We maintain road banks, dams and orchard margins, where people on foot with brush cutters are slow and at risk. We need a remote-control tracked flail mower with a disc trimmer, so that the operator can stand clear of the slope.

1. Flail cut 1,200 mm wide, adjustable from 25 mm or lower up to at least 350 mm above the ground.
2. 62 N m at the flail rotor at cutting speed, for tall wet growth.
3. Climbs banks of 40 degrees in short pulls, and drives at 3.5 km/h or more on the flat.
4. The cutting head follows humps and hollows through 10 degrees without the operator's help.
5. The trimmer cuts at least 250 mm beyond the machine's left side. It gives way when it meets a post or a mound, and returns by itself on slopes up to 20 degrees.
6. Radio control at 200 m. On a stop command or a lost signal the flails stand still within 6 seconds, and nothing restarts by itself.
7. To fit our trailers and gates: no wider than 1,600 mm with the trimmer off, no higher than 1,100 mm, and no heavier than 550 kg complete.
8. One hour of hard work without a stop for energy.
9. 24 V electrics, to suit our chargers.
10. Works in rain, dust and flying stones. Blades, tracks and other wearing parts can be changed in the yard with hand tools.
11. 200 machines a year, at a middle price. The maker is a sheet-metal and welding shop. It has no budget for moulds or press tools, and blanks longer than 300 mm don't fit its deburring drum, so they are finished by hand.

The designer's answer:

**What the bank asks of the machine**

I budget 398 kg, but the pieces add up to an estimated 458 kg, so I size the drives for the higher figure. On 40 degrees the weight pulls back with 458 × 9.81 × sin 40° = 2,890 N, and rolling adds about 170 N. The sprocket moves nine 72 mm links a turn, an effective radius of 103 mm. Each side therefore needs about 160 N m.

The rotor sets the engine: 62 N m at 2,795 rpm is 18 kW. A battery for an hour of that holds 18 kWh, about 120 kg even in lithium, so a petrol V-twin of 18 kW drives the flails.

**Belts for the flails, current for the rest**

A hydraulic rotor drive at about 75 % efficiency would leave some 46 of the 62 N m. Belts keep nearly all of it. The tracks, lift and trimmer need fine radio control and short peaks, which electric motors and batteries give without a pump, oil tank and valves.

**A belt drive across a moving hinge**

The head swings through 67 degrees. A belt straight from crankshaft to rotor would see its centre distance change from 953 to 1,006 mm, or over 100 mm of belt length. I put a countershaft on the lift axis instead. The main belt (125 to 125 mm pulleys) ends there and the side belt (132 to 170 mm) starts there, so neither changes length. The rotor gets 48 × 170/132 = 62 N m, before a few per cent of belt loss.

The engine slides 20 mm either way to fit and tension the main belt. A roller tensions the side belt. An electromagnetic clutch disconnects the rotor, and its 20 N m spring brake gives 26 N m at the rotor. With an estimated 0.35 kg m², the stop takes 0.35 × 293 / 26 = 4 s.

**Rotor and head**

Twenty-four stations in a double helix each carry three hardened 42CrMo4 blades. A set weighs about 0.44 kg and pulls 0.44 × 0.14 m × 293² = 5.3 kN on its M12 bolt. Losing one set puts about 5 kN of rotating load on the nearer bearing, so I use 40 mm flange units and 5 mm side plates.

The rotor is a 114.3 × 4 mm tube with welded stubs. It is longer than the gap between the plates, so it enters through slots open at the bottom. Its seats are cut after welding and straightening, then it is balanced with its flails on.

The 2.5 mm shell is folded in two halves and butt welded. Thirty-nine chains close the front against stones.

**Lifting and floating**

Head and arms are an estimated 125 kg at 0.40 m: 490 N m. Two 6 kN actuators work on levers that are never shorter than 107 mm, and give 1,280 N m. Their self-locking screws hold the head. For blade changes steel must hold the head's 490 N m instead. An M20 prop screw in each pivot plate is turned through a hole in the raised arm, 80 mm from the pivot, and locked with its nut. Even one screw alone takes the 6.1 kN: over the 35 mm from plate to arm it bends with about 400 MPa, and class 8.8 yields at 660. For work both are turned back and locked again. The travel uses 149 of the 150 mm stroke and takes 15 s.

A rigid link would make the skids dig in or hang. The actuator pins run in arc slots of the arms, which free the head through 12 degrees.

**Tracks**

Each side has a 1 kW motor on a 30:1 worm reducer, with 72 N m rated and 215 N m peak. Motors rated for 40 degrees all day would be 2.2 times as large and draw about 220 A instead of 100 A, and that power would be taken from the rotor. I accept short pulls.

At peak the track pulls 215/0.103 = 2.1 kN on the 25 mm C45 shaft. With the torque that makes about 140 MPa at the keyseat, where normalised C45 yields at 305; fatigue at that notch, with the track's pre-tension, is still to be worked out. A sealed 6205 beside the sprocket takes the side load, and the motor has a spring brake.

Wheels on stub axles would bend the thin chassis wall. Here every wheel axle is bolted between the wall and a folded outer beam. The idler slides back 32 mm and frees 63 mm of track; the guide horns need 54 mm to pass it.

**The trimmer gives way**

The disc stands on an arm at the rear left corner. A 750 W motor turns the 490 mm blade directly, with 2.4 N m at 3,000 rpm. The arm swings back 60 degrees between rubber buffers, and rides up 20 degrees on a glide cup. The return spring gives 35 N m at the outer stop, which balances 18 kg × 9.81 × 0.44 m × sin 27°.

**A chassis from flat sheet**

A tube frame would need panels as well. Folded sheet does both jobs: 4 mm S355 walls, a 1.5 mm belly pan, and a 3 mm engine bed whose flanges close a box on the pan. At 200 a year, laser cutting and folding need no dies of their own for each piece. Long blanks are brushed flat by hand before folding. Weldments are powder coated, but for the zinc-plated road wheels, with threads and running faces masked. Pins, hubs and shafts are turned; the road wheels' dishes are spun.

Engine, clutch, gearmotors, actuators, tracks, pulleys, bearings and electrical modules are bought.

**Power and leads**

Rated draw is 2 × 50 A for the tracks, 40 A for the trimmer and 8 A for the rest: 148 A. A 150 A alternator leaves only 2 A, and gives less when hot: its maker must state the hot output, and a larger one is needed if that falls short. Two 12 V batteries in series carry the peaks. The controls sit in one steel box at the rear, with the aerial outside.

Leads leave through floor grommets, and those to the actuators and lamps run clipped along the pan. None crosses the head's hinge. The trimmer's lead leaves through a gland in the box's rear wall and is clipped close to its swing pin. The fuel hose runs round the front, about 110 mm clear of the silencer.

The stop button, the key or a lost signal drops an arming relay. That opens the contactor, earths the ignition and brakes the rotor until the operator resets it.

**Building and servicing it**

The chassis is welded and coated first. Each drive bearing is pressed onto its shaft and into its housing on the bench, so no press force reaches the reducer. Wheels, idlers and tracks follow, then alternator, actuators and engine. The head is built aside and hung on bolted trunnions, and the prop screws go in below them. Belts and guards, box, hood and trimmer come last. Blades come off with one bolt a station.

**Check against the brief**

The model does not yet have two changes that I call for: it still has the 18 kW engine, and no battery equaliser.

1. Cut width: met; the tips sweep 2 × 600.5 = 1,201 mm. With the end stations 3 mm further in it would be 1,195 mm, 5 too few. The tips pass the skid bolts' heads at 4 mm, and the loose blades' side play must be measured against that. Height: met, 17 to 431 mm.
2. Rotor torque: missed at full alternator output, otherwise to be tested. The rated 48 N m at the crank gives 62 N m before belt losses; the engine's peak of 52 N m leaves 7 % for them, while little current is drawn. At full alternator output about 40 N m is left. Before release the engine must therefore be changed for one that gives 52 + (62 − 40) × 132/170 = 69 N m, or 26 kW; its extra mass comes out of the 81 kg still free with a full tank. Its fit under the hood and the belts' load are still to be checked, and the rotor torque tested at full alternator output.
3. 40 degrees: the torque is met on the move, 160 against 215 N m, for short pulls. Starting there isn't shown: the worm must give 160 / (3 × 3.18 × 30) = 56 % from rest, where it falls well below its running 75 %. If its maker can't confirm that, a stronger drive is needed. Continuous climbing ends near 15 degrees, so the track motors' controller reads their temperature. Grip, tipping and engine lubrication on the slope are to be tested, once the centre of gravity is worked out and the engine maker's tilt limit known. Speed: met, 3.9 km/h.
4. Ground following: met, 12 degrees. With the rods fully in, this is 5 down and 7 up from level.
5. Trimmer: met, 325 mm beyond the side. At 20 degrees its weight takes 27 of the spring's 35 N m, which leaves 8 for friction. Without friction the two balance at 27 degrees; on steeper slopes it hangs partly back.
6. Stop in about 4 s and radio range: to be tested. No self-restart: met by the arming relay.
7. Width 1,421 mm and height 1,000 mm: met. Mass: met at an estimated 458 kg, 60 over my budget, and 469 kg with 14 L of petrol; to be weighed.
8. One hour's work: 14 L of petrol at about 8 L/h gives 1.75 h; to be tested. The 26 kW engine would burn 8 × 26/18 = 11.6 L/h: 10 L would last it only 0.86 h, and the 14 L last 1.2 h. The tall tank stands about 80 mm from the silencer, with the heat shield between them, and about 120 mm from the tail pipe; how hot it gets there is to be tested too.
9. 24 V: met, but for the engine's own 12 V circuits; its starter draws on one of the two batteries. A 24 V charger can't level them, so a battery equaliser must be added.
10. Hand-tool service: met for blades, belts and tracks by bolted blades, sliding engine and sliding idlers, though the alternator's belt comes off only after the clutch. Not shown for the pressed bearings and bushes: pullers or bolted spare units must be chosen for them. Rain, dust and stones: to be tested.
11. Price: not costed; quotes and shop hours for 200 a year must settle it. No moulds or press tools are needed.

design.py (build123d, millimetres) builds the pieces and their assembly, and ends with product, the parts list, where each made piece names the folder of its shop programs. Its other words: bodies: what moves as one, the first standing still; joins: how the copies of a body hold; joints: a tree, each at 0 in the pose drawn; stops: copies that meet at the end of a range; loops: pins that close a linkage; couples: gears, screws, belts and cables; springs: their two ends; cables: drawn only; order: each copy with the way it comes from, and how far; show: about six seconds of the product at work; along: threaded on before the wire is fixed; yearly: how many are made in a year; spec: the ratings, loads, sizes and flows of such a product; drives: what moves each axis; tools: tool points with their payload. Part 1 of 5:

FILE: design.py
"""Radio-controlled tracked flail mower, 1200 mm cut, with a disc trimmer. x is its left, y its rear, z up; the head stands fully raised."""

import math
from functools import cache

from build123d import *


# ---------------------------------------------------------------- sizes
# chassis; pairs are (y, z)
PLATE, THICK_PLATE, SKIN = 4, 10, 1.5
WALL_IN = 420
WALL_OUT = WALL_IN + PLATE
WALL_FRONT, WALL_FOOT, TAIL_END, TAIL_FOOT, TAIL_T = -82, 92, 1085, 345, 3
DECK_TOP, DECK_IN, DECK_OUT, DECK_FRONT, DECK_REAR = 450, 350, 482, -40, 1027
DECK_UNDER = DECK_TOP - PLATE
PAN_T, PAN_FLOOR, PAN_FRONT, PAN_REAR, PAN_LIP = 1.5, 150, -25, 1000, 360
BED_T, BED_TOP, BED_FRONT, BED_REAR, BED_RIBS_X = 3, 322, 305, 570, (-88, 94)
ENGINE_SLIDE = (-20, 20)  # forward to lay the belt on, back to tension it
JACK_H, JACK_L, JACK_FOOT, JACKS_X = 16, 80, 56, (-95, 95)
RAIL, RAIL_H, RAIL_T, RAIL_OUT, RAIL_LENGTH, RAIL_MID = 50, 30, 4, 360, 390, 1025
FLOOR_LEAD, ACTUATOR_LEAD_X, LAMP_LEAD_X, LAMP_LEAD_Y, FLOOR_CLIPS_Y = 7, 260, 120, 131, (650, 270)  # leads on the pan's floor
BEAM_OUT, BEAM_TOP, BEAM_REAR, BEAM_SLOT = 600, 232, 850, 68
BEAM_IN = BEAM_OUT - PLATE
FRONT_GUSSET, REAR_GUSSET, RIBS_Y = (140, 72), (597, 112), (280, 378)  # gussets: y and height
GUSSET_CUT, RIB_CUT = 30, 42  # their heights under the track's horns, which clear them by 28; the top run is set to sag 10 to 15

# running gear: rubber track 180 x 72 x 35
TRACK_X, TRACK_W, TRACK_LINKS, CARCASS, TREAD, BAR_H = 520, 180, 35, 12, 20, 12
IDLER, IDLER_R = (0, 167), 135
WHEELS_Y, WHEEL_Z, WHEEL_R = (178, 473, 768), 120, 88
SPROCKET, SPROCKET_R, SPROCKET_TEETH, SPROCKET_PCD, DISC_T = (825, 300), 103, 9, 68, 10
TRACK_PATH = [(*SPROCKET, SPROCKET_R), (*IDLER, IDLER_R), (WHEELS_Y[-1], WHEEL_Z, WHEEL_R)]
DISH_T, DISH_DEPTH, DISH_CORNER, DISH_OUT = 3, 30, 7, 65
AXLE_D, AXLE_SLOT, SLOT_END = 20, 20.6, 50
SPAN = BEAM_IN - WALL_OUT
HUB_D, WHEEL_HUB, IDLER_HUB = 56, 150, 80
WHEEL_BEARING, DRIVE_BEARING = (20, 47, 14), (25, 52, 15)  # 6204 and 6205
IDLER_TRAVEL, TENSION_Y, TENSION_X, TENSION_T, TENSION_L = 32, 48, 51, 8, 90  # slid back, the idler gives 63 of slack; the horns need 54 to pass it
REDUCER_PCD, REDUCER_W, REDUCER_SPIGOT, DRIVE_D = 95, 103, (80, 3), 25  # worm reducer size 063
HOUSING_D, HOUSING_L, HOUSING_FLANGE = 66, 60, 10
WASHER_T, END_THREAD, IDLER_THREAD = 5, 26, 21

# lift
PIVOT, LIFT, LEVER = (-160, 438), 62, 135
PROP_R, PROP_D, PROP_L = 80, 20, 80  # screws that lock the raised arms for blade changes; drawn turned back
DROP, FLOAT = 5, 12  # degrees that the head can sink into a hollow, and ride up in its levers' slots
TRUNNION_D, TRUNNION_PCD, BOSS_D, BOSS_L, BUSH_D, BUSH_COLLAR, SHIM_T = 50, 82, 68, 40, 56, 3, 2.5
ARM_X, ANCHOR, PIN_D, FORK_W, FORK_L = 375, (275, 300), 16, 32, 67
PIVOT_PLATE_X = WALL_IN - THICK_PLATE

# flail head, from the rotor's axis with the skids level; pairs are (to the rear, up)
HEAD_PIVOT = (330, 230)
HEAD_IN, SIDE_T, SHELL_T, COVER_T = 612, 5, 2.5, 2
HEAD_OUT = HEAD_IN + SIDE_T
LIP_Y, LIP_EDGE, LIP_BOLT_Z, CHAINS, CHAIN_PITCH = -315, -62, -46, 39, 30
SHELL = [(283, -5), (248, -5, 4), (248, 142, 4), (106, 239, 4), (-100, 239, 4), (-277, 106, 4), (LIP_Y, -22, 4), (LIP_Y, LIP_EDGE)]
SHELL_SEAM = (40, SHELL[3][1])  # the shell is folded in two halves and butt welded
SIDE = [(-325, -67, 3), (-303, -67), (-225, -67, 95), (-141, -198, 104), (133, -198, 10), (196, -125, 6), (300, -119, 25), (328, -105, 20), (328, 100, 6),
        (265, 101, 4), (259, 149, 8), (110, 250, 8), (-104, 250, 30), (-287, 112, 6), (-324, -24, 8)]
SIDE_HOLES = [(-34, 124), (-118, -55), (107, -90), (194, -46), (121, 191), (293, -89)]
SIDE_SLOTS = [(-190, 172, 37), (175, 190, -34), (246, 74, 90)]
CROSS_TUBE, CROSS_WALL, CROSS_Z = 50, 2.5, 37
ROTOR_SLOT = 56
SKID_Z, SKID_W, SKID_T, SKID_SLOT = -207, 60, 6, 20
SKID_PATH = [(-186, -150), (-146, SKID_Z, 104), (140, SKID_Z, 12), (195, -140)]
SKID_BOLTS = [(-42, -171), (58, -171)]
BAR_AT, BAR_LEAN, BAR_H_FACE, BAR_T, BAR_FLANGE = (-175, 215), 5, 136, 3, 20
BAR_LEG = [(6, 8), (20, 8), (20, 74), (56, 74), (105, -30, 4), (194, -30, 4), (194, -20, 4), (111, 128, 4), (6, 128)]
BAR_BOLTS = [(124, -16), (171, -16)]
CHEVRONS, CHEVRON_TIP, CHEVRON_PITCH, CHEVRON_RAKE, CHEVRON_W = 4, 214, 120, 55, 15
UCF208 = dict(bore=40, square=130, bolts=102, hole=16, flange=15, high=36, boss=100, ring=53, wide=49, set=8, screw=44, web=57)
UCF206 = dict(bore=30, square=108, bolts=83, hole=12, flange=13, high=31, boss=80, ring=41, wide=38, set=6, screw=35, web=46)

# rotor
TUBE_D, TUBE_WALL, TUBE_END, END_DISC_T, STUB_D = 114.3, 4, 597, 20, 45
STATIONS, END_STATION, HELIX_STEP, HELIX_START, FLAIL_R = 24, 564, 15, 290, 92
WEIGHT_X, WEIGHT_T, WEIGHT_R, WEIGHT_ARC = 572, 20, 91, 118  # balance weights
TRIM_HOLES, TRIM_HOLE_D, TRIM_HOLE_DEPTH, TRIM_HOLE_R, TRIM_HOLE_STEP = 5, 16, 10, 74, 23
LUG_T, LUG_GAP, FLAIL_BUSH_D = 6, 13, 18
BLADE_T, BLADE_L, SHANK_W, BLADE_W, TOOTH, TEETH, BEVEL = 4, 96, 40, 56, 5, 9, 25
WING_L, WING_ANGLE, WING_R, WING_SHANK = 58, 30, 10, 33

# belt drive; pulleys have the grooves of ISO 4183, as (pitch width, above pitch line, depth)
CRANK, CRANK_D, PTO_X, ENGINE_BASE, ENGINE_FEET = (444, 455), 28.58, -120, 100, [(x, y) for x in (-60, 70) for y in (-75, 75)]
SPB, SPA, GROOVE_ANGLE, GROOVE_PITCH = (14, 3.5, 17.5), (11, 2.75, 13.75), 36, 19
PULLEY_W, MAIN_PULLEY, SIDE_PULLEY, ROTOR_PULLEY, CHARGE_PULLEY, CHARGE_W, ALTERNATOR_PULLEY = 44, 125, 132, 170, 140, 22, 90
TAPER_BUSH = (70, 32)  # size 2012
MAIN_BELT_X, SIDE_BELT_X, CHARGE_BELT_X = -204, -692, -135
COUNTER_SEAT, ROTOR_SEAT, BRACKET_X, BRACKET_T, SHAFT_TUBE_D, SHAFT_TUBE_WALL = UCF206["bore"], UCF208["bore"], -279, 6, 48, 1.5
ALTERNATOR, ALTERNATOR_X, ALTERNATOR_EAR, ALTERNATOR_R, ALTERNATOR_L = (713, 330), -104, 90, 74, 150
CLUTCH_L, CLUTCH_R, FIELD_L, CLUTCH_STOP_H = 80, 78, 18, 42
ROLLER, ROLLER_R, ROLLER_SLOT, ROLLER_TRAVEL = (219, 105), 45, 125, (-18, 24)  # on the slack run
GUARD_IN, GUARD_OUT, GUARD_POSTS = -619, -729, [(100, 75), (196, 194)]
GUARD_PATH = [(0, 0, 100), (256, 50, 48), (*HEAD_PIVOT, 82)]
BELT_COVER_R, BELT_COVER_W, BELT_COVER_X, BELT_COVER_BOLTS_Z = 88, 74, -234, (322, 544)
BELT_COVER_BOLTS_X = [BELT_COVER_X + BELT_COVER_W / 2 + k * 18 for k in (-1, 1)]
FIXED_CHEEK_T, CHEEK_END, FENCE_TAB, THIN = 2.5, 56, 50, 1
DRIVE_GUARD_X, DRIVE_GUARD_W, DRIVE_GUARD_BOLTS = -247, 124, [(-262, y) for y in (350, 540)]
DRIVE_GUARD_ROOF = [(792, 255), (792, 385), (530, 545), (92, 545)]
SHIELD = (385, 660, 515, 790)
SHIELD_LIP, SHIELD_FOOT, SHIELD_SLOT, SHIELD_BOLT = 16, 28, 12, (-366, 370)  # its folded front, and that fold's foot on the right deck
TANK_X, TANK_Y, TANK_FEET, TANK_FOOT_X, TANK_CAP, TANK_TAP_AT = -355, 610, 200, 385, 135, (40, -130)

# hood
HOOD_X, HOOP_D, HOOP_WALL, HOOP_SOCKET, FOOT_T = 452, 32, 2, 38, 4
HOOP = [(714, DECK_TOP + FOOT_T), (714, 952, 80), (258, 994, 150), (62, DECK_TOP + FOOT_T)]
FOOT_BOLT_X, FOOT_BOLT_Y, SKIN_RISE, SKIN_FOOT = 464, 36, 11, 492
MESH_PITCH, MESH_HOLE = 16, 13
HOOD_T = 1.2
BAND_T, BAND_Z, BAND_BOLTS = 2, (600, 720), [(180, 613), (220, 707), (672, 707), (672, 613)]
LAMP_X, LAMP_Z = 300, 550

# electrical box
BOX_X, BOX_FRONT, BOX_REAR, BOX_TOP, BOX_KNEE, BOX_LOW = 345, 830, 1230, 690, 1078, 590
BOX_FLOOR = DECK_UNDER + SKIN
BOX_BOLTS = [(s * 321, RAIL_MID + k * 160) for s in (1, -1) for k in (-1, 0, 1)]
RAIL_NUTS = [(RAIL_OUT - x, y - RAIL_MID) for x, y in BOX_BOLTS[:3]]
LID_SKIRT, LID_SCREWS_X = 26, (-220, 220)
LEDGE_W, SEAL_T = 12, 3.5  # the 5 mm foam as squeezed
FAN, FAN_HOLES, BUTTON, KEY_SWITCH, STOP, METER = (972, 530), 82.5, (1090, 616), (1095, 536), (1176, 534), (1166, 619)
METER_CUT = (68, 32)
BATTERY, BATTERIES_AT, BATTERY_POST, BATTERY_PLAY, CLAMP_BOLT_Y = (181, 77, 167), [(-120, 1150), (111, 1150)], (72, -20), 0.3, 48
# bought modules as centre, half spacing of their screws, case and terminals
TRACK_DRIVER = (160, 925), (100, 50), (180, 120, 44), [(-78, 48), (-78, 24), (-78, 0), (-78, -24), (78, 40)]
TRIM_DRIVER = (190, 1050), (58, 0), (100, 66, 32), [(-38, -5), (-38, 20), (38, -20)]
CONTACTOR = (20, 1045), (42, 0), (64, 50, 66), [(-16, 0), (16, 0)]
BREAKER = (-110, 1045), (46, 0), (72, 48, 42), [(-18, 0), (18, 0)]
FUSE_BLOCK = (95, 1038), (0, 32), (44, 50, 30), [(-12, -2), (12, 0), (-12, 16), (-12, -18)]
MAIN_FUSES = (-193, 1045), (0, 32), (44, 50, 30), [(12, 16), (12, -16), (-12, -16)]
LIFT_DRIVER = (-102, 915), (0, 52), (66, 90, 28), [(20, 32), (0, 32), (-8, -10), (-22, -30), (-20, 32)]
RECEIVER = (-265, 1040), (34, 0), (52, 34, 18), [(0, -9), (17, 5), (-17, -9), (-12, 9)]
CONVERTER = (-265, 1140), (0, 45), (64, 72, 30), [(-16, 0), (16, 0)]
POST_H = 6
BOARD_PLUGS = {"supply": (42, 36), "panel": (4, 35), "receiver": (-38, 37), "engine": (26, -36), "coil": (-12, -36), "lamps": (-40, -36)}
BOARD_AT, BOARD, BOARD_T, BOARD_HOLES, STANDOFF = (-215, 920), (130, 90), 1.6, (60, 40), 10
GROMMETS, GROMMET_HOLE, GLAND_AT, AERIAL = [(-30, 885), (-30, 950), (22, 862)], 44, (270, 466), (1130, 620)

# trimmer, from its swing axis; pairs are (along the arm, z)
SWING, SWING_HEADING, SWING_RANGE = (395, 1245), 46, 60
BRACKET_Z, TRIM_T, BRACKET_BOLTS = (335, 437), 5, [(y, z) for y in (1025, 1065) for z in (364, 408)]
FOOT_BOLTS = [(388, 364), (388, 408), (285, 364)]
TAIL_GUSSET_X, TAIL_GUSSET_Z = 255, 384
SHOULDER, WRIST, KNUCKLE_EYE_Z, ARM_LUG_AT, EYE_REACH, ARM_CLIP, BRACKET_CLIP = (92, 402), (417, 207), 362, 114, 23, 80, (378, 1259)
ARM_W, ARM_H, ARM_WALL, ARM_HOLE, BARREL_D, SWING_BUSH_D, SWING_COLLAR = 30, 40, 2, 12.2, 34, 20, 2
ARM_RISE, ARM_PLAY, EYE_T, BALL_D, SLOT_BUSH_D = 20, 0.2, 10, 16, 14  # degrees that the arm can ride up
SHOULDER_BOSS_D, SHOULDER_BORE = 24, 18
SLEEVE_ROOM = 0.3  # the wrist's sleeve slides into any stock tube, and the bolt draws the walls onto it
BARREL_Z = (BRACKET_Z[0] + TRIM_T + SWING_COLLAR, BRACKET_Z[1] - TRIM_T - SWING_COLLAR - 0.5)
DISC_S, DISC_TOP, DISC_D, GUARD_T, RIM_H, RIM_CHAINS = 528, 179, 620, 2.5, 30, 28
MOTOR_W, MOTOR_H, MOTOR_HOLES, SPINDLE_D, TRIM_LEAD = 146, 160, 55, 19, 11
CUTTER_L, CUTTER_HUB_L, CUTTER_HUB_D, CUTTER_FLANGE, CUTTER_BOLT = 490, 30, 36, 12, 30  # the blade runs 8 above the rim's lower edge
CUP_D, CUP_DEPTH, CUP_T = 120, 46, 2
SPRING_LEVER, SPRING_LEVER_AT, SPRING_ANCHOR, POST_D, POST_L = 60, 258, (60, 1186), 12, 56
LEVER_W, LEVER_T, LEVER_Z, STOP_LEVER_AT, STOP_LUG_W = 26, 20, 386, 184, 40
OUTER_BUFFER, INNER_BUFFER = (110, 60, 60), (95, 36, 20)  # radius on the lever, diameter and length
# 7.5 N/mm: 35 N m on the outer stop and 44 N m swung back; the outer buffer takes the 47 J of a free return at about 4 kN, 440 N m
SPRING_D, SPRING_WIRE, SPRING_COILS, SPRING_PRELOAD = 38, 5.5, 36, 79

# ISO 4017 heads: across flats, height, DIN 6921 flange, thread pitch, ISO 4032 nut height
METRIC = {4: (7, 2.8, 9, 0.7, 3.2), 6: (10, 4, 14, 1, 5.2), 8: (13, 5.3, 17, 1.25, 6.8), 10: (16, 6.4, 21, 1.5, 8.4), 12: (18, 7.5, 26, 1.75, 10.8), 14: (21, 8.8, 29, 2, 12.8), 20: (30, 12.5, 43, 2.5, 18)}
FLANGE_HEAD_H, FLANGE_NUT_H = {6: 6.6, 8: 8.1, 10: 9.2, 12: 11.5}, {6: 7.3, 8: 9.4, 10: 11.4, 12: 13.8}  # DIN 6921 and DIN 6927
CLEAR = {3: 3.4, 4: 4.5, 6: 6.6, 8: 9, 10: 11, 12: 13, 14: 15}
CLINCH = {4: (5.4, 7.9, 2), 6: (8.7, 11, 4)}  # self-clinching nuts: hole, body, height
LOCK_NUT_H = {4: 5, 14: 17}
SEAM = 0.5  # the gap that a rolled strip is welded across
EDGE_BREAK = 0.3  # cut edges of blanks too long for the tumbler are brushed to this before folding, welding and coating; drawn square
PILOT = 3.3  # for 4.2 mm tapping screws
# DIN 6885 keys by shaft: width, height, depth in the shaft
KEYS = {19: (6, 6, 3.5), 25: (8, 7, 4), 30: (8, 7, 4), CRANK_D: (6.35, 6.35, 3.5), 40: (12, 8, 5)}
CUT = Mode.SUBTRACT
STANDING = (Align.CENTER, Align.CENTER, Align.MIN)
HANGING = (Align.CENTER, Align.CENTER, Align.MAX)


# ---------------------------------------------------------------- sketching
def polar(r, angle, centre=(0, 0)):
    return centre[0] + r * math.cos(math.radians(angle)), centre[1] + r * math.sin(math.radians(angle))


def heading(a, b):
    return math.degrees(math.atan2(b[1] - a[1], b[0] - a[0]))


def turn_at(a, b, c):
    return (heading(b, c) - heading(a, b) + 180) % 360 - 180


def corners4(x, y):
    return sorted({(i * x, j * y) for i in (1, -1) for j in (1, -1)})


def outline(corners):
    """A face through corners (x, y), or (x, y, radius) where one is rounded."""
    runs, edges = [], []
    for a, b, c in zip([corners[-1], *corners], corners, [*corners[1:], corners[0]]):
        turn, r = turn_at(a, b, c), b[2] if len(b) > 2 else 0
        back = r * math.tan(math.radians(abs(turn) / 2))
        bulge = r / math.cos(math.radians(turn / 2)) - r
        runs.append((polar(-back, heading(a, b), b), polar(bulge, heading(a, b) + turn / 2 + math.copysign(90, turn), b), polar(back, heading(b, c), b)))
    for run, following in zip(runs, [*runs[1:], runs[0]]):
        if math.dist(run[0], run[2]) > 1e-6:
            edges.append(Edge.make_three_point_arc(*run))
        if math.dist(run[2], following[0]) > 1e-6:
            edges.append(Edge.make_line(run[2], following[0]))
    face = Face(Wire(edges))
    return face if face.normal_at().Z > 0 else -face


def beside(path, gap):
    """The path moved to its left by gap; rounded corners keep their centres."""
    moved = [polar(gap, heading(*path[:2]) + 90, path[0])]
    for a, b, c in zip(path, path[1:], path[2:]):
        turn = turn_at(a, b, c)
        moved.append((*polar(gap / math.cos(math.radians(turn / 2)), heading(a, b) + turn / 2 + 90, b), b[2] - math.copysign(1, turn) * gap))
    return [*moved, polar(gap, heading(*path[-2:]) + 90, path[-1])]


def folded(path, t):
    """The section of a folded sheet that lies left of path; its corners carry their inside radius."""
    face = [path[0], *((*b[:2], b[2] + t * (turn_at(a, b, c) > 0)) for a, b, c in zip(path, path[1:], path[2:])), path[-1]]
    return outline(face + beside(face, t)[::-1])


def leaving(wheels):
    """For a band that runs anticlockwise round wheels (x, y, r): the angle at which it leaves each. A negative r lies on its back."""
    return [heading(a, b) - math.degrees(math.acos((a[2] - b[2]) / math.dist(a[:2], b[:2]))) for a, b in zip(wheels, [*wheels[1:], wheels[0]])]


def band(wheels, grow=0):
    """That band's arcs and straights in order, grow further out."""
    angles, edges = leaving(wheels), []
    for k, (wheel, following) in enumerate(zip(wheels, [*wheels[1:], wheels[0]])):
        on, off = angles[k - 1], angles[k]
        wrap = (off - on) % 360 - 360 * (wheel[2] < 0)
        edges.append(Edge.make_three_point_arc(*(polar(wheel[2] + grow, on + wrap * f, wheel) for f in (0, 0.5, 1))))
        edges.append(Edge.make_line(polar(wheel[2] + grow, off, wheel), polar(following[2] + grow, off, following)))
    return edges


def hull(wheels, grow=0):
    return Face(Wire(band(wheels, grow)))


def stepped(rows, edge=0.5):
    """The (r, z) line of diameters (d, z0, z1) in rising z, with its proud corners chamfered."""
    line = []
    for k, (d, z0, z1) in enumerate(rows):
        before, after = rows[k - 1][0] if k else 0, rows[k + 1][0] if k + 1 < len(rows) else 0
        line += [(d / 2 - edge, z0), (d / 2, z0 + edge)] if d - before > 4 * edge else [(d / 2, z0)]
        line += [(d / 2, z1 - edge), (d / 2 - edge, z1)] if d - after > 4 * edge else [(d / 2, z1)]
    return line


def bored(rows, edge=0.5):
    """The (r, z) line of a bore (d, z0, z1) in rising z, with a lead-in at each mouth."""
    line = [(d / 2, z) for d, *ends in rows for z in ends]
    (r0, z0), (r1, z1) = line[0], line[-1]
    return [(r0 + edge, z0), (r0, z0 + edge), *line[1:-1], (r1, z1 - edge), (r1 + edge, z1)]


def turned(outside, bore=None):
    """The half section of a turned piece, to be revolved about Z."""
    return Plane.XZ * outline([*outside, *(bore or [(0, outside[0][1]), (0, outside[-1][1])])[::-1]])


def tapped(d, depth):
    """The half section of a blind tapped hole from z = 0 down, with the drill's run-out and point."""
    core, drilled = (d - METRIC[d][3]) / 2, depth + 3 * METRIC[d][3]
    return Plane.XZ * outline([(0, 0), (d / 2, 0), (d / 2, -depth), (core, -depth), (core, -drilled), (0, -drilled - 0.6 * core)])


def tapped_end(d, depth, z, way):
    return Pos(0, 0, z) * Rot(90 - 90 * way, 0, 0) * tapped(d, depth)


def key_seat(shaft, z, length):
    """The sketch of a keyseat's floor on the +x side of a shaft along Z."""
    width, _, deep = KEYS[shaft]
    r = width / 2
    return Plane((shaft / 2 - deep, 0, z), (0, 0, 1), (1, 0, 0)) * outline([(x, y, r) for x, y in ((-length / 2, -r), (length / 2, -r), (length / 2, r), (-length / 2, r))])


def keyway_top(shaft):
    return shaft / 2 + KEYS[shaft][1] - KEYS[shaft][2] + 0.3


def keyway(shaft, z=0):
    """The sketch of a hub's keyway, toward +x."""
    r = KEYS[shaft][0] / 2
    return Pos(0, 0, z) * outline([(0, -r), (keyway_top(shaft), -r), (keyway_top(shaft), r), (0, r)])


def v_width(section, depth):
    """Half the width of a V groove so far under its pitch line."""
    return section[0] / 2 - depth * math.tan(math.radians(GROOVE_ANGLE / 2))


def grooved(pitch_d, width, section, count):
    """The (r, z) line of a V pulley's rim."""
    _, above, deep = section
    r, line = pitch_d / 2 + above, []
    for k in range(count):
        z, mouth, root = width / 2 + (k - (count - 1) / 2) * GROOVE_PITCH, v_width(section, -above), v_width(section, deep - above)
        line += [(r, z - mouth), (r - deep, z - root), (r - deep, z + root), (r, z + mouth)]
    return [(r - 0.5, 0), (r, 0.5), *line, (r, width - 0.5), (r - 0.5, width)]


def clip_eye(lead):
    """Where a P-clip holds its lead: beside its screw, and above its seat."""
    return lead / 2 + 7, lead / 2 + 1.5


def side(x, y=0, z=0):
    """Stands a sketch of (y, z) at x, its thickness toward +x."""
    return Location(Plane((x, y, z), (0, 1, 0), (1, 0, 0)))


def across(x, y, z, s=1):
    """Stands a sketch of (x, z) at y, its thickness toward the front; s = -1 turns it round."""
    return Location(Plane((x, y, z), (s, 0, 0), (0, -s, 0)))


def outward(s, x, y=0, z=0):
    """An axis that points away from the middle, on the left (s = 1) or the right (s = -1)."""
    return Location(Plane((s * x, y, z), (0, 1, 0), (s, 0, 0)))


LEVER_ANGLE = LIFT - (LIFT + DROP) / 2 - 90
ROD_PIN = polar(LEVER, LEVER_ANGLE - LIFT, PIVOT)
PROP_AT = polar(PROP_R, LEVER_ANGLE - LIFT, PIVOT)
REACH = math.dist(ANCHOR, ROD_PIN)
STROKE = REACH - math.dist(ANCHOR, polar(LEVER, LEVER_ANGLE + DROP, PIVOT))
HOOP_SLOPE = heading(HOOP[3], HOOP[2])
HOOD_FEET = [HOOP[3][0], HOOP[0][0]]
FLOOR_Z, CLIP_EYE = PAN_FLOOR + PAN_T, clip_eye(FLOOR_LEAD)[0]
FLOOR_CLIPS = [*(Location((x + CLIP_EYE, y, FLOOR_Z), 90) for x in (ACTUATOR_LEAD_X, -ACTUATOR_LEAD_X, LAMP_LEAD_X) for y in FLOOR_CLIPS_Y),
               *(Pos(s * (LAMP_X - 50), LAMP_LEAD_Y - CLIP_EYE, FLOOR_Z) for s in (1, -1))]
ENGINE_SLOTS, ENGINE_SLOT = [(x, CRANK[0] + y + sum(ENGINE_SLIDE) / 2) for x, y in ENGINE_FEET], ENGINE_SLIDE[1] - ENGINE_SLIDE[0]
CROSS_Y = SHELL[1][0] + CROSS_TUBE / 2


# ---------------------------------------------------------------- chassis
def make_side_wall():
    with BuildPart() as wall:
        with BuildSketch():
            add(outline([(WALL_FRONT, WALL_FOOT, 45), (BEAM_REAR, WALL_FOOT, 60), (PAN_REAR + 8, 262, 20), (PAN_REAR + 8, TAIL_FOOT, 8), (TAIL_END, TAIL_FOOT, 8), (TAIL_END, DECK_UNDER, 8),
                         (DECK_FRONT + 12, DECK_UNDER), (WALL_FRONT, 330, 20)]))
            with Locations((SLOT_END - 100, IDLER[1])):
                SlotCenterToCenter(200, AXLE_SLOT, mode=CUT)
            with Locations(*((y, WHEEL_Z) for y in WHEELS_Y)):
                Circle(CLEAR[12] / 2, mode=CUT)
            with Locations(SPROCKET):
                Circle(HOUSING_D / 2 + 0.2, mode=CUT)
                with PolarLocations(REDUCER_PCD / 2, 4, 45):
                    Circle(CLEAR[8] / 2, mode=CUT)
            with Locations(*BRACKET_BOLTS):
                Circle(CLEAR[10] / 2, mode=CUT)
        extrude(amount=PLATE)
    return wall.part


def make_belly_pan():
    top = DECK_UNDER - RAIL_T
    path = [(PAN_FRONT, PAN_LIP), (PAN_FRONT, 250, 3), (75, PAN_FLOOR, 3), (880, PAN_FLOOR, 3), (PAN_REAR, 270, 3), (PAN_REAR, top, 3), (PAN_REAR - 28, top)]
    with BuildPart() as pan:
        extrude(Plane.YZ * folded(path, PAN_T), amount=WALL_IN, both=True)
        with BuildSketch(Plane.XZ.offset(-PAN_FRONT + 1)):
            with Locations(*((s * WALL_IN, PAN_LIP) for s in (1, -1))):
                RectangleRounded(170, 186, 8)  # ways for the actuators
            with Locations(*((x, BELT_COVER_BOLTS_Z[0]) for x in BELT_COVER_BOLTS_X)):
                Circle(CLINCH[6][0] / 2)
        extrude(amount=-PAN_T - 2, mode=CUT)
        with Locations(*((s * WALL_IN, PAN_REAR, DECK_UNDER) for s in (1, -1))):
            Box(2 * (WALL_IN - RAIL_OUT + RAIL_T + 1), 80, 2 * RAIL_H + 2, mode=CUT)  # ways for the box's rails
        with BuildSketch(Plane.XY.offset(PAN_FLOOR)):
            with Locations(*ENGINE_SLOTS):
                SlotCenterToCenter(ENGINE_SLOT, 44, rotation=90)  # drains, and the way to the engine's bolts
            with Locations(*(tuple(at.position)[:2] for at in FLOOR_CLIPS)):
                Circle(CLEAR[4] / 2)
        extrude(amount=PAN_T, mode=CUT)
    return pan.part


def make_deck():
    with BuildPart() as deck:
        with BuildSketch():
            add(outline([(DECK_IN, DECK_FRONT, 8), (DECK_OUT, DECK_FRONT, 60), (DECK_OUT, DECK_REAR, 55), (DECK_IN, DECK_REAR, 8)]))
            with Locations(*((FOOT_BOLT_X, y + k * FOOT_BOLT_Y) for y in HOOD_FEET for k in (-1, 1))):
                Circle(CLEAR[8] / 2, mode=CUT)
            with Locations(*((HOOD_X, y) for y in HOOD_FEET)):
                Circle(HOOP_SOCKET / 2, mode=CUT)  # locates and drains the hoop
            with Locations(*((TANK_FOOT_X, TANK_Y + k * TANK_FEET) for k in (-1, 1)), (-SHIELD_BOLT[0], SHIELD_BOLT[1])):
                Circle(CLINCH[6][0] / 2, mode=CUT)
            with Locations((456, 604), (456, 866), (456, 948)):
                SlotOverall(14, 6, mode=CUT)
            with Locations((390, 0)):
                SlotOverall(24, 6, rotation=90, mode=CUT)
            with Locations((410, 18)):
                SlotOverall(12, 6, mode=CUT)
        extrude(amount=PLATE)
    return deck.part


def make_engine_bed():
    """Its flanges are welded to the pan, which closes it to a box."""
    with BuildPart() as bed:
        extrude(Plane.YZ * folded([(BED_REAR, FLOOR_Z), (BED_REAR, BED_TOP, 4), (BED_FRONT, BED_TOP, 4), (BED_FRONT, FLOOR_Z)], BED_T), amount=WALL_IN, both=True)
        with BuildSketch(Plane.XY.offset(BED_TOP)):
            with Locations(*ENGINE_SLOTS):
                SlotCenterToCenter(ENGINE_SLOT, CLEAR[10], rotation=90)
            with Locations(*DRIVE_GUARD_BOLTS):
                Circle(CLINCH[6][0] / 2)
        extrude(amount=-BED_T, mode=CUT)
        with BuildSketch(Plane.XZ.offset(-BED_FRONT)):
            with Locations(*((x, FLOOR_Z) for x in (ACTUATOR_LEAD_X, -ACTUATOR_LEAD_X, LAMP_LEAD_X))):
                RectangleRounded(24, 32, 6)  # ways for the leads, and drains
            with Locations(*((x, 235) for x in (5, -235, 235))):
                SlotOverall(140, 84)  # hand holes
        extrude(amount=BED_FRONT - BED_REAR, mode=CUT)
    return bed.part


def make_bed_rib():
    """It stands beside two of the engine's bolts, and leads their load into both flanges."""
    front, rear, top = BED_FRONT + BED_T, BED_REAR - BED_T, BED_TOP - BED_T
    with BuildPart() as rib:
        extrude(outline([(front, top - 60), (rear, top - 60), (rear, top - 6), (rear - 6, top), (front + 6, top), (front, top - 6)]), amount=PLATE)
    return rib.part


def jack_lug(foot):
    with BuildPart() as lug:
        with BuildSketch():
            add(outline([(-22, -foot), (22, -foot), (16, JACK_H, 8), (-16, JACK_H, 8)]))
            Circle(5, mode=CUT)  # M10
        extrude(amount=THICK_PLATE)
    return lug.part


def make_jack_lug():
    """It is welded on a flange of the engine bed."""
    return jack_lug(JACK_FOOT)


def make_roller_lug():
    return jack_lug(JACK_H)


def make_clutch_stop():
    with BuildPart() as stop:
        extrude(outline([(-22, 0), (22, 0), (14, CLUTCH_STOP_H, 4), (-14, CLUTCH_STOP_H, 4)]), amount=BRACKET_T)
    return stop.part


def make_tail_gusset():
    """It boxes in the corner that the trimmer twists."""
    with BuildPart() as gusset:
        extrude(outline([(WALL_IN, PAN_REAR), (WALL_IN, TAIL_END - TAIL_T), (TAIL_GUSSET_X, TAIL_END - TAIL_T), (TAIL_GUSSET_X, TAIL_END - 20, 6), (WALL_IN - 80, PAN_REAR)]), amount=PLATE)
    return gusset.part


def make_box_rail():
    with BuildPart() as rail:
        extrude(Plane.XZ * outline([(0, 0), (RAIL, 0), (RAIL, RAIL_T), (RAIL_T, RAIL_T), (RAIL_T, RAIL_H), (0, RAIL_H)]), amount=RAIL_LENGTH / 2, both=True)
        with Locations(*RAIL_NUTS):
            Hole(CLINCH[6][0] / 2, RAIL_T)
    return rail.part


def make_tail_plate():
    """It ties the walls' tails together against the trimmer's weight, and carries the box's rails and floor."""
    slot, seat, low = RAIL_OUT - RAIL_T - 0.6, DECK_UNDER - RAIL_T, DECK_UNDER - RAIL_H - 1
    half = [(WALL_IN, TAIL_FOOT, 2), (WALL_IN, DECK_UNDER, 2), (RAIL_OUT, DECK_UNDER), (RAIL_OUT, low), (slot, low), (slot, seat), (RAIL_OUT - RAIL - 1, seat), (RAIL_OUT - RAIL - 1, DECK_UNDER)]
    with BuildPart() as plate:
        with BuildSketch():
            add(outline([*half, *((-x, *rest) for x, *rest in half[::-1])]))
            with Locations(*FOOT_BOLTS):
                Circle(CLEAR[10] / 2, mode=CUT)
        extrude(amount=TAIL_T)
    return plate.part


@cache
def make_left_beam():
    bend = 2 * PLATE + 1
    with BuildPart() as beam:
        extrude(Plane.XZ.offset(-WALL_FRONT) * folded([(BEAM_OUT, WALL_FOOT), (BEAM_OUT, BEAM_TOP, 5), (WALL_OUT, BEAM_TOP)], PLATE), amount=BEAM_REAR - WALL_FRONT, dir=(0, 1, 0))
        with BuildSketch(Plane.YZ.offset(BEAM_OUT)):
            with Locations(((WALL_FRONT + BEAM_REAR) / 2, (WALL_FOOT + BEAM_TOP - bend) / 2)):
                Rectangle(BEAM_REAR - WALL_FRONT, BEAM_TOP - bend - WALL_FOOT)
            add(outline([(WALL_FRONT, BEAM_TOP), (WALL_FRONT, WALL_FOOT, 50), (790, WALL_FOOT, 70), (BEAM_REAR, 195, 20), (BEAM_REAR, BEAM_TOP)]), mode=CUT)
            with Locations((SLOT_END - 100, IDLER[1])):
                SlotCenterToCenter(200, AXLE_SLOT)
            with Locations(*((y, WHEEL_Z) for y in WHEELS_Y)):
                Circle(CLEAR[12] / 2)
        extrude(amount=-PLATE, mode=CUT)
        with BuildSketch(Plane.XY.offset(BEAM_TOP)):
            with Locations((TRACK_X, WALL_FRONT), (TRACK_X, BEAM_REAR + 20)):
                RectangleRounded(BEAM_SLOT, 412, 6)  # ways for the idler, the sprocket and the track's horns
            with Locations((TRACK_X, IDLER[0] + IDLER_TRAVEL)):
                RectangleRounded(DISC_T + 8, 228, 4)  # for the idler slid back
            with Locations((TRACK_X + 18, sum(RIBS_Y) / 2 - 10)):
                RectangleRounded(50, 60, 4)
        extrude(amount=-PLATE, mode=CUT)
    return beam.part


def make_right_beam():
    with BuildPart() as beam:
        add(make_left_beam())
        mirror(about=Plane.YZ, mode=Mode.REPLACE)
    return beam.part


def make_front_gusset():
    knee = 6 + (SPAN - 8) * (FRONT_GUSSET[1] - GUSSET_CUT) / (FRONT_GUSSET[1] - 5)
    with BuildPart() as web:
        extrude(outline([(0, 0), (SPAN - 2, 0), (SPAN - 2, 5), (knee, GUSSET_CUT), (52, GUSSET_CUT, 15), (6, FRONT_GUSSET[1]), (0, FRONT_GUSSET[1])]), amount=PLATE)
    return web.part


def make_rear_gusset():
    with BuildPart() as web:
        extrude(outline([(0, 0), (SPAN - 2, 0), (SPAN - 2, 5), (6, REAR_GUSSET[1]), (0, REAR_GUSSET[1])]), amount=PLATE)
    return web.part


def make_beam_rib():
    with BuildPart() as rib:
        extrude(outline([(0, 0), (142, 0), (140, 64, 3), (133, 64, 3), (129, RIB_CUT, 8), (60, RIB_CUT, 8), (48, 72, 4), (0, 72)]), amount=PLATE)
    return rib.part


def make_tension_lug():
    """The tension screw's tip bears on its origin; it is welded to the wall or cheek, and under the beam's top."""
    root, top = SPAN / 2 - TENSION_X, BEAM_TOP - PLATE - IDLER[1]
    with BuildPart() as lug:
        extrude(outline([(-root, -24), (9, -12, 4), (9, 12, 4), (-4, top), (8 - root, top), (-root, top - 8)]), amount=TENSION_T)
    return lug.part


def make_pivot_plate():
    with BuildPart() as plate:
        with BuildSketch():
            add(hull([(*PIVOT, 58), (*PROP_AT, 20), (-50, 356, 14), (30, 360, 14), (30, 424, 14)]))
            with Locations(PROP_AT):
                Circle(PROP_D / 2, mode=CUT)  # M20
            with Locations((50, DECK_UNDER + 42)):
                RectangleRounded(2 * (50 - DECK_FRONT + 20), 100, 10, mode=CUT)
            with Locations(PIVOT):
                Circle(TRUNNION_D / 2 + 0.2, mode=CUT)
                with PolarLocations(TRUNNION_PCD / 2, 4, 45):
                    Circle(5, mode=CUT)  # M10
        extrude(amount=THICK_PLATE)
    return plate.part


def make_actuator_lug():
    """Its tail lies on the engine bed, and leads the actuator's push into the bed's top."""
    reach, top, end = BED_FRONT - ANCHOR[0], BED_TOP - ANCHOR[1], BED_REAR - ANCHOR[0] - 150
    with BuildPart() as lug:
        with BuildSketch():
            add(outline([(-20, -22, 21), (reach, -22), (reach, top), (end, top), (end, top + 8, 4), (reach + 20, top + 22, 30), (-20, 22, 21)]))
            Circle(PIN_D / 2, mode=CUT)
        extrude(amount=THICK_PLATE)
    return lug.part


def make_alternator_bracket():
    y, z = ALTERNATOR
    top = z + ALTERNATOR_EAR + 22
    with BuildPart() as bracket:
        with BuildSketch():
            add(outline([(BED_REAR, z - 70), (y - 45, FLOOR_Z), (y + 30, FLOOR_Z), (y + 74, z + 20, 30), (y + 52, top, 15), (y - 55, top, 15), (BED_REAR + 30, BED_TOP - 9), (BED_REAR, BED_TOP - 9)]))
            with Locations((y, z)):
                Circle(ALTERNATOR_PULLEY / 2 + 6, mode=CUT)
            with Locations((y, z - ALTERNATOR_EAR)):
                Circle(CLEAR[10] / 2, mode=CUT)
            SlotArc(Edge.make_circle(2 * ALTERNATOR_EAR, Plane((y, z - ALTERNATOR_EAR, 0)), 78, 102), CLEAR[10], mode=CUT)
        extrude(amount=BRACKET_T)
    return bracket.part


# ---------------------------------------------------------------- running gear
def make_track():
    """Bought. Two staggered rows of lugs outside; inside, a drive bar between two guide horns at each link."""
    def stud(x, z, foot, top, y0, y1):
        return Solid.make_loft([Wire.make_polygon([(x + i * w / 2, y, z + j * l / 2) for i, j in ((-1, -1), (1, -1), (1, 1), (-1, 1))]) for (w, l), y in ((foot, y0), (top, y1))], ruled=True)

    def link(f):
        run = f * pitch % total
        for edge in edges:
            if run <= edge.length:
                point, way = edge.position_at(run / edge.length), edge.tangent_at(run / edge.length)
                return Pos(point) * Rot(0, 0, heading((0, 0), tuple(way)))
            run -= edge.length

    edges = band(TRACK_PATH)
    total = sum(edge.length for edge in edges)
    pitch, half, tip = total / TRACK_LINKS, TRACK_W / 2, -CARCASS - TREAD
    inner = stud(0, 0, (28, 40), (16, 40), -3, BAR_H).fuse(*(stud(0, s * 20, (36, 22), (14, 14), -3, 30) for s in (1, -1)))
    lugs = {s: stud(0, s * 50, (34, 74), (13, 54), -7, tip).fuse(stud(10, s * 46, (44, 30), (26, 14), -5, tip)) for s in (1, -1)}
    with BuildPart() as track:
        extrude(hull(TRACK_PATH, CARCASS - 4), amount=half, both=True)
        extrude(hull(TRACK_PATH, CARCASS), amount=half - 6, both=True)
        extrude(hull(TRACK_PATH, CARCASS + 5), amount=6, both=True)
        extrude(hull(TRACK_PATH), amount=half, both=True, mode=CUT)
        add([link(k + shift) * shape for k in range(TRACK_LINKS) for shift, shape in ((0, inner), (0.2, lugs[1]), (0.7, lugs[-1]))])
        split(bisect_by=Plane.XZ, keep=Keep.BOTTOM)  # the ground flattens the lugs
    return track.part


def make_sprocket():
    root = SPROCKET_R - BAR_H - 0.5
    with BuildPart() as wheel:
        with BuildSketch():
            Circle(SPROCKET_R)
            with PolarLocations(0, SPROCKET_TEETH):
                add(outline([(root, -9.5, 3), (root + 20, -21), (root + 20, 21), (root, 9.5, 3)]), mode=CUT)
            with PolarLocations(63, 6):
                Circle(15, mode=CUT)
            with PolarLocations(SPROCKET_PCD / 2, 4, 45):
                Circle(CLEAR[8] / 2, mode=CUT)
            Circle(22.2, mode=CUT)
        extrude(amount=DISC_T)
    return wheel.part


def make_idler_disc():
    with BuildPart() as disc:
        with BuildSketch():
            Circle(IDLER_R - BAR_H)
            with PolarLocations(75, 6):
                Circle(30, mode=CUT)
            Circle(HUB_D / 2 + 0.1, mode=CUT)
        extrude(amount=DISC_T)
    return disc.part


def make_wheel_dish():
    with BuildPart() as dish:
        revolve(Plane.XZ * folded([(HUB_D / 2 + 0.1, 0), (WHEEL_R, 0, DISH_CORNER), (WHEEL_R, DISH_DEPTH)], DISH_T), Axis.Z)
    return dish.part


def hub_section(length):
    (_, seat, wide), sunk = WHEEL_BEARING, (length - IDLER_HUB) / 2
    half = [(seat + 1, 0, sunk)] * bool(sunk) + [(seat - 0.02, sunk, sunk + wide)]
    return stepped([(HUB_D, 0, length)]), bored([*half, (seat - 5, sunk + wide, length - sunk - wide), *((d, length - z1, length - z0) for d, z0, z1 in half[::-1])])


def axle_section(proud):
    inner, end = IDLER_HUB / 2 - WHEEL_BEARING[2], SPAN / 2 + proud
    return stepped([(AXLE_D - 0.01, -end, -inner), (25, -inner, inner), (AXLE_D - 0.01, inner, end)])


def spacer_section(d, bore, length):
    return stepped([(d, 0, length)], 0.3), bored([(bore, 0, length)], 0.3)


def plain_turning(section):
    with BuildPart() as piece:
        revolve(turned(*section), Axis.Z)
    return piece.part


def axle(section, depth=END_THREAD):
    with BuildPart() as rod:
        revolve(turned(section), Axis.Z)
        for z, way in ((section[0][1], -1), (section[-1][1], 1)):
            revolve(tapped_end(12, depth, z, way), Axis.Z, mode=CUT)
    return rod.part


WHEEL_AXLE, IDLER_AXLE = axle_section(0), axle_section(PLATE - 0.5)
AXLE_SPACER = spacer_section(28, AXLE_D + 0.2, (SPAN - IDLER_HUB) / 2)
BEARING_X = WALL_OUT + HOUSING_L - DRIVE_BEARING[2]
HUB_X, HUB_END = BEARING_X + DRIVE_BEARING[2], TRACK_X + 14
REDUCER_X = WALL_IN - HOUSING_FLANGE
SHAFT_START = REDUCER_X - REDUCER_W
# from the reducer's face, whose spigot centres it
AXLE_HOUSING = (stepped([(115, 0, HOUSING_FLANGE), (HOUSING_D, HOUSING_FLANGE, HUB_X - REDUCER_X)]),
                bored([(REDUCER_SPIGOT[0] + 0.04, 0, REDUCER_SPIGOT[1] + 0.5), (46, REDUCER_SPIGOT[1] + 0.5, BEARING_X - REDUCER_X), (DRIVE_BEARING[1] - 0.02, BEARING_X - REDUCER_X, HUB_X - REDUCER_X)]))
DRIVE_SHAFT = stepped([(DRIVE_D - 0.02, 1 - REDUCER_W, 0), (31, 0, BEARING_X - REDUCER_X), (DRIVE_D + 0.015, BEARING_X - REDUCER_X, HUB_X - REDUCER_X - 0.5), (DRIVE_D - 0.02, HUB_X - REDUCER_X - 0.5, HUB_END - REDUCER_X - 1)])
DRIVE_KEYS, KEY_L = (-REDUCER_W / 2, (HUB_X + HUB_END) / 2 - REDUCER_X), 36
HUB_FACE = TRACK_X - DISC_T / 2 - HUB_X
SPROCKET_HUB = (stepped([(33, 0, 4), (44, 4, HUB_FACE - 12), (88, HUB_FACE - 12, HUB_FACE), (44, HUB_FACE, HUB_END - HUB_X)]), bored([(DRIVE_D, 0, HUB_END - HUB_X)]))


def make_wheel_hub():
    return plain_turning(hub_section(WHEEL_HUB))


def make_idler_hub():
    return plain_turning(hub_section(IDLER_HUB))


def make_wheel_axle():
    return axle(WHEEL_AXLE)


def make_idler_axle():
    """It rides as a nut on the two tension screws, whose heads face forward."""
    with BuildPart() as rod:
        add(axle(IDLER_AXLE, IDLER_THREAD))
        with Locations(*(Location((0, 0, s * TENSION_X), (0, 90, 0)) for s in (1, -1))):
            Cylinder(5, 2 * AXLE_D, mode=CUT)  # M10
    return rod.part


def make_idler_spacer():
    with BuildPart() as spacer:
        revolve(turned(*AXLE_SPACER), Axis.Z)
        with Locations(Location((0, 0, TENSION_X - IDLER_HUB / 2), (0, 90, 0))):
            Cylinder(CLEAR[10] / 2, 2 * AXLE_D, mode=CUT)
    return spacer.part


def make_axle_spacer():
    return plain_turning(AXLE_SPACER)


def make_axle_housing():
    with BuildPart() as housing:
        revolve(turned(*AXLE_HOUSING), Axis.Z)
        with PolarLocations(REDUCER_PCD / 2, 4, 45):
            Hole(CLEAR[8] / 2)
    return housing.part


def keyed_shaft(section, shaft, keys):
    with BuildPart() as rod:
        add(axle(section))
        for z in keys:
            extrude(key_seat(shaft, z, KEY_L), amount=shaft, mode=CUT)
    return rod.part


def keyed_hub(section, shaft):
    with BuildPart() as hub:
        revolve(turned(*section), Axis.Z)
        extrude(keyway(shaft), amount=section[0][-1][1], mode=CUT)
    return hub.part


def make_drive_shaft():
    return keyed_shaft(DRIVE_SHAFT, DRIVE_D, DRIVE_KEYS)


def make_sprocket_hub():
    with BuildPart() as hub:
        add(keyed_hub(SPROCKET_HUB, DRIVE_D))
        with PolarLocations(SPROCKET_PCD / 2, 4, 45):
            Hole(4)  # M8
    return hub.part


def disc_washer(d, t):
    with BuildPart() as washer:
        with BuildSketch():
            Circle(d / 2)
            Circle(CLEAR[12] / 2, mode=CUT)
        extrude(amount=t)
    return washer.part


def make_end_washer():
    return disc_washer(42, WASHER_T)


def make_idler_washer():
    return disc_washer(76, PLATE)


def make_gearmotor():
    """Bought. Worm reducer with its braked motor, about the output axis; the flange face lies on z = 0. It is the same from either face."""
    with BuildPart() as case:
        extrude(Pos(0, 0, -8) * outline([(-72, -102, 14), (72, -102, 14), (72, 72, 30), (-72, 72, 30)]), amount=16 - REDUCER_W)
        Cylinder(58, REDUCER_W, align=HANGING)
        with Locations(Location(Plane((-72, -63, -REDUCER_W / 2), z_dir=(-1, 0, 0)))):
            Cylinder(34, 14, align=STANDING)
            with Locations((0, 0, 12)):
                Cylinder(45, 168, align=STANDING)
                with PolarLocations(45, 16):
                    Box(10, 4, 125, align=STANDING)
        Hole(20.1)
        for z, way in ((0, 0), (-REDUCER_W, 180)):
            with Locations(Location((0, 0, z), (way, 0, 0))):
                Cylinder(REDUCER_SPIGOT[0] / 2, REDUCER_SPIGOT[1], align=STANDING)
                Cylinder(26, 2 * REDUCER_SPIGOT[1], mode=CUT)
                with PolarLocations(REDUCER_PCD / 2, 4, 45):
                    Cylinder(4, 16, align=HANGING, mode=CUT)
    return case.part


def make_gearmotor_output():
    with BuildPart() as sleeve:
        add(keyed_hub((stepped([(40, 0, REDUCER_W)]), bored([(DRIVE_D, 0, REDUCER_W)])), DRIVE_D))
    return sleeve.part

# ---------------------------------------------------------------- flail head
BAR_PLACE = Pos(*BAR_AT) * Rot(0, 0, BAR_LEAN)
LEG_BOLTS = [tuple((BAR_PLACE * Pos(*bolt)).position)[:2] for bolt in BAR_BOLTS]
ROTOR_BOLTS = corners4(UCF208["bolts"] / 2, UCF208["bolts"] / 2)
COUNTER_BOLTS = [(HEAD_PIVOT[0] + x, HEAD_PIVOT[1] + y) for x, y in corners4(UCF206["bolts"] / 2, UCF206["bolts"] / 2)]
SHELL_INSIDE = [SHELL[1][:2], *((x, y, r + SHELL_T) for x, y, r in SHELL[2:-1]), SHELL[-1]]
CHAINS_X = [(k - (CHAINS - 1) / 2) * CHAIN_PITCH for k in range(CHAINS)]


def side_plate_holes():
    with BuildSketch() as holes:
        with Locations((0, -150)):
            SlotCenterToCenter(300, ROTOR_SLOT, rotation=90)  # the rotor goes in from below
        with Locations(*ROTOR_BOLTS, *SKID_BOLTS):
            Circle(CLEAR[14] / 2)
        with Locations(*LEG_BOLTS):
            Circle(CLEAR[10] / 2)
        with Locations(*SIDE_HOLES):
            Circle(4)
    return holes.sketch


def make_left_side_plate():
    with BuildPart() as plate:
        with BuildSketch():
            add(outline(SIDE))
            add(side_plate_holes(), mode=CUT)
            with Locations(*(Location((x, y), angle) for x, y, angle in SIDE_SLOTS)):
                SlotOverall(18, SIDE_T, mode=CUT)
        extrude(amount=SIDE_T)
    return plate.part


def make_right_side_plate():
    with BuildPart() as plate:
        with BuildSketch():
            add(outline(SIDE))
            add(hull([(*HEAD_PIVOT, 80), (130, 200, 30), (300, 90, 28)]))  # ear for the countershaft
            add(side_plate_holes(), mode=CUT)
            with Locations(HEAD_PIVOT):
                Circle(SHAFT_TUBE_D / 2 + 0.2, mode=CUT)
            with Locations(*COUNTER_BOLTS):
                Circle(CLEAR[10] / 2, mode=CUT)
            with Locations(polar(sum(ROLLER_TRAVEL) / 2, ROLLER_SLOT, ROLLER)):
                SlotCenterToCenter(ROLLER_TRAVEL[1] - ROLLER_TRAVEL[0], CLEAR[12], rotation=ROLLER_SLOT, mode=CUT)
        extrude(amount=SIDE_T)
    return plate.part


def make_rear_shell():
    with BuildPart() as shell:
        extrude(Plane.YZ * folded([*SHELL[:4], SHELL_SEAM], SHELL_T), amount=HEAD_IN, both=True)
    return shell.part


def make_shell():
    with BuildPart() as shell:
        extrude(Plane.YZ * folded([SHELL_SEAM, *SHELL[4:]], SHELL_T), amount=HEAD_IN, both=True)
        with BuildSketch(Plane.XZ.offset(-LIP_Y)):
            with Locations(*((x, LIP_BOLT_Z) for x in CHAINS_X)):
                Circle(CLEAR[8] / 2)
        extrude(amount=-SHELL_T, mode=CUT)
    return shell.part


def make_cross_tube():
    """It leads the head's weight from the side plates to the lift arms."""
    with BuildPart() as tube:
        with BuildSketch():
            RectangleRounded(CROSS_TUBE, CROSS_TUBE, 2 * CROSS_WALL)
            RectangleRounded(CROSS_TUBE - 2 * CROSS_WALL, CROSS_TUBE - 2 * CROSS_WALL, CROSS_WALL, mode=CUT)
        extrude(amount=HEAD_IN, both=True)
    return tube.part


def head_section():
    """The shell and the cross tube, which arms and bracket are cut to sit on."""
    with BuildSketch() as section:
        add(outline(SHELL_INSIDE))
        with Locations((CROSS_Y - CROSS_TUBE / 2, CROSS_Z)):
            RectangleRounded(2 * CROSS_TUBE, CROSS_TUBE, CROSS_WALL)
    return section.sketch


def make_slot_cover():
    with BuildPart() as cover:
        with BuildSketch():
            add(outline([(-72, -192, 12), (80, -192, 12), (72, -28, 12), (-72, -28, 12)]))
            with Locations(*SKID_BOLTS):
                Circle(CLEAR[14] / 2, mode=CUT)
            with Locations(*((y, z + 20) for y, z in ROTOR_BOLTS if z < 0)):
                SlotCenterToCenter(40, CLEAR[14], rotation=90, mode=CUT)  # it slides under the bearing's bolts
        extrude(amount=COVER_T)
    return cover.part


def make_skid_runner():
    with BuildPart() as runner:
        extrude(folded(SKID_PATH, SKID_T), amount=SKID_W / 2, both=True)
        with BuildSketch(Plane.XZ.offset(-SKID_Z)):
            with Locations((SKID_SLOT, 0)):
                SlotOverall(20, SKID_T)
        extrude(amount=-SKID_T, mode=CUT)
    return runner.part


def make_skid_web():
    sole = [SKID_PATH[0], *((x, y, r + SKID_T) for x, y, r in SKID_PATH[1:3]), SKID_PATH[3]]
    with BuildPart() as web:
        with BuildSketch():
            add(outline([(-82, SKID_Z), (122, SKID_Z), (90, -148, 22), (-66, -148, 22)]))
            add(outline(beside(sole, SKID_T)), mode=Mode.INTERSECT)
            with Locations(*SKID_BOLTS):
                Circle(CLEAR[14] / 2, mode=CUT)
        extrude(amount=SIDE_T)
    return web.part


def make_push_bar():
    """Its face stands on y = 0 from z = 0; flanges and legs are folded toward +y."""
    bend, mid = 2 * BAR_T, BAR_H_FACE / 2
    out, (low, high) = HEAD_OUT + BAR_T, (BAR_LEG[0][1], BAR_LEG[-1][1])
    with BuildPart() as bar:
        extrude(Plane.YZ * folded([(BAR_FLANGE, BAR_H_FACE), (0, BAR_H_FACE, BAR_T), (0, 0, BAR_T), (BAR_FLANGE, 0)], BAR_T), amount=HEAD_IN - 2, both=True)
        extrude(Pos(0, 0, low) * folded([(-out, bend), (-out, 0, BAR_T), (out, 0, BAR_T), (out, bend)], BAR_T), amount=high - low)
        for x in (HEAD_OUT, -out):
            with BuildSketch(Plane.YZ.offset(x)):
                add(outline(BAR_LEG))
                with Locations(*BAR_BOLTS):
                    Circle(CLEAR[10] / 2, mode=CUT)
            extrude(amount=BAR_T)
        with BuildSketch(Plane.XZ):
            for s in (1, -1):
                arrow = [(0, 0), (-CHEVRON_RAKE, 50), (-CHEVRON_RAKE - CHEVRON_W, 50), (-CHEVRON_W, 0), (-CHEVRON_RAKE - CHEVRON_W, -50), (-CHEVRON_RAKE, -50)]
                with Locations(*((s * (CHEVRON_TIP + k * CHEVRON_PITCH), mid) for k in range(CHEVRONS))):
                    add(outline([(s * x, z, 1) for x, z in arrow]))
        extrude(amount=-BAR_T, mode=CUT)
    return bar.part


def make_lift_arm():
    """It forks over the cross tube and ends on the shell's top fold. The head's weight keeps the pin at the slot's front end."""
    with BuildPart() as arm:
        with BuildSketch():
            add(hull([(*HEAD_PIVOT, 46), (*SHELL[3][:2], 11), (CROSS_Y, CROSS_Z - 14, 24), (CROSS_Y + 20, CROSS_Z - 14, 24), (*polar(LEVER, LEVER_ANGLE + FLOAT, HEAD_PIVOT), 21), (427, 204, -40)]))
            add(head_section(), mode=CUT)
            with Locations(HEAD_PIVOT):
                Circle(BOSS_D / 2 + 0.1, mode=CUT)
            SlotArc(Edge.make_circle(LEVER, Plane((*HEAD_PIVOT, 0)), LEVER_ANGLE, LEVER_ANGLE + FLOAT), PIN_D + 0.2, mode=CUT)
            with Locations(polar(PROP_R, LEVER_ANGLE, HEAD_PIVOT)):
                Circle(PROP_D / 2 + 2, mode=CUT)  # for the prop screw
            with Locations((312, 128)):
                Circle(36, mode=CUT)
            with Locations((238, 207)):
                Circle(22, mode=CUT)
        extrude(amount=THICK_PLATE)
    return arm.part
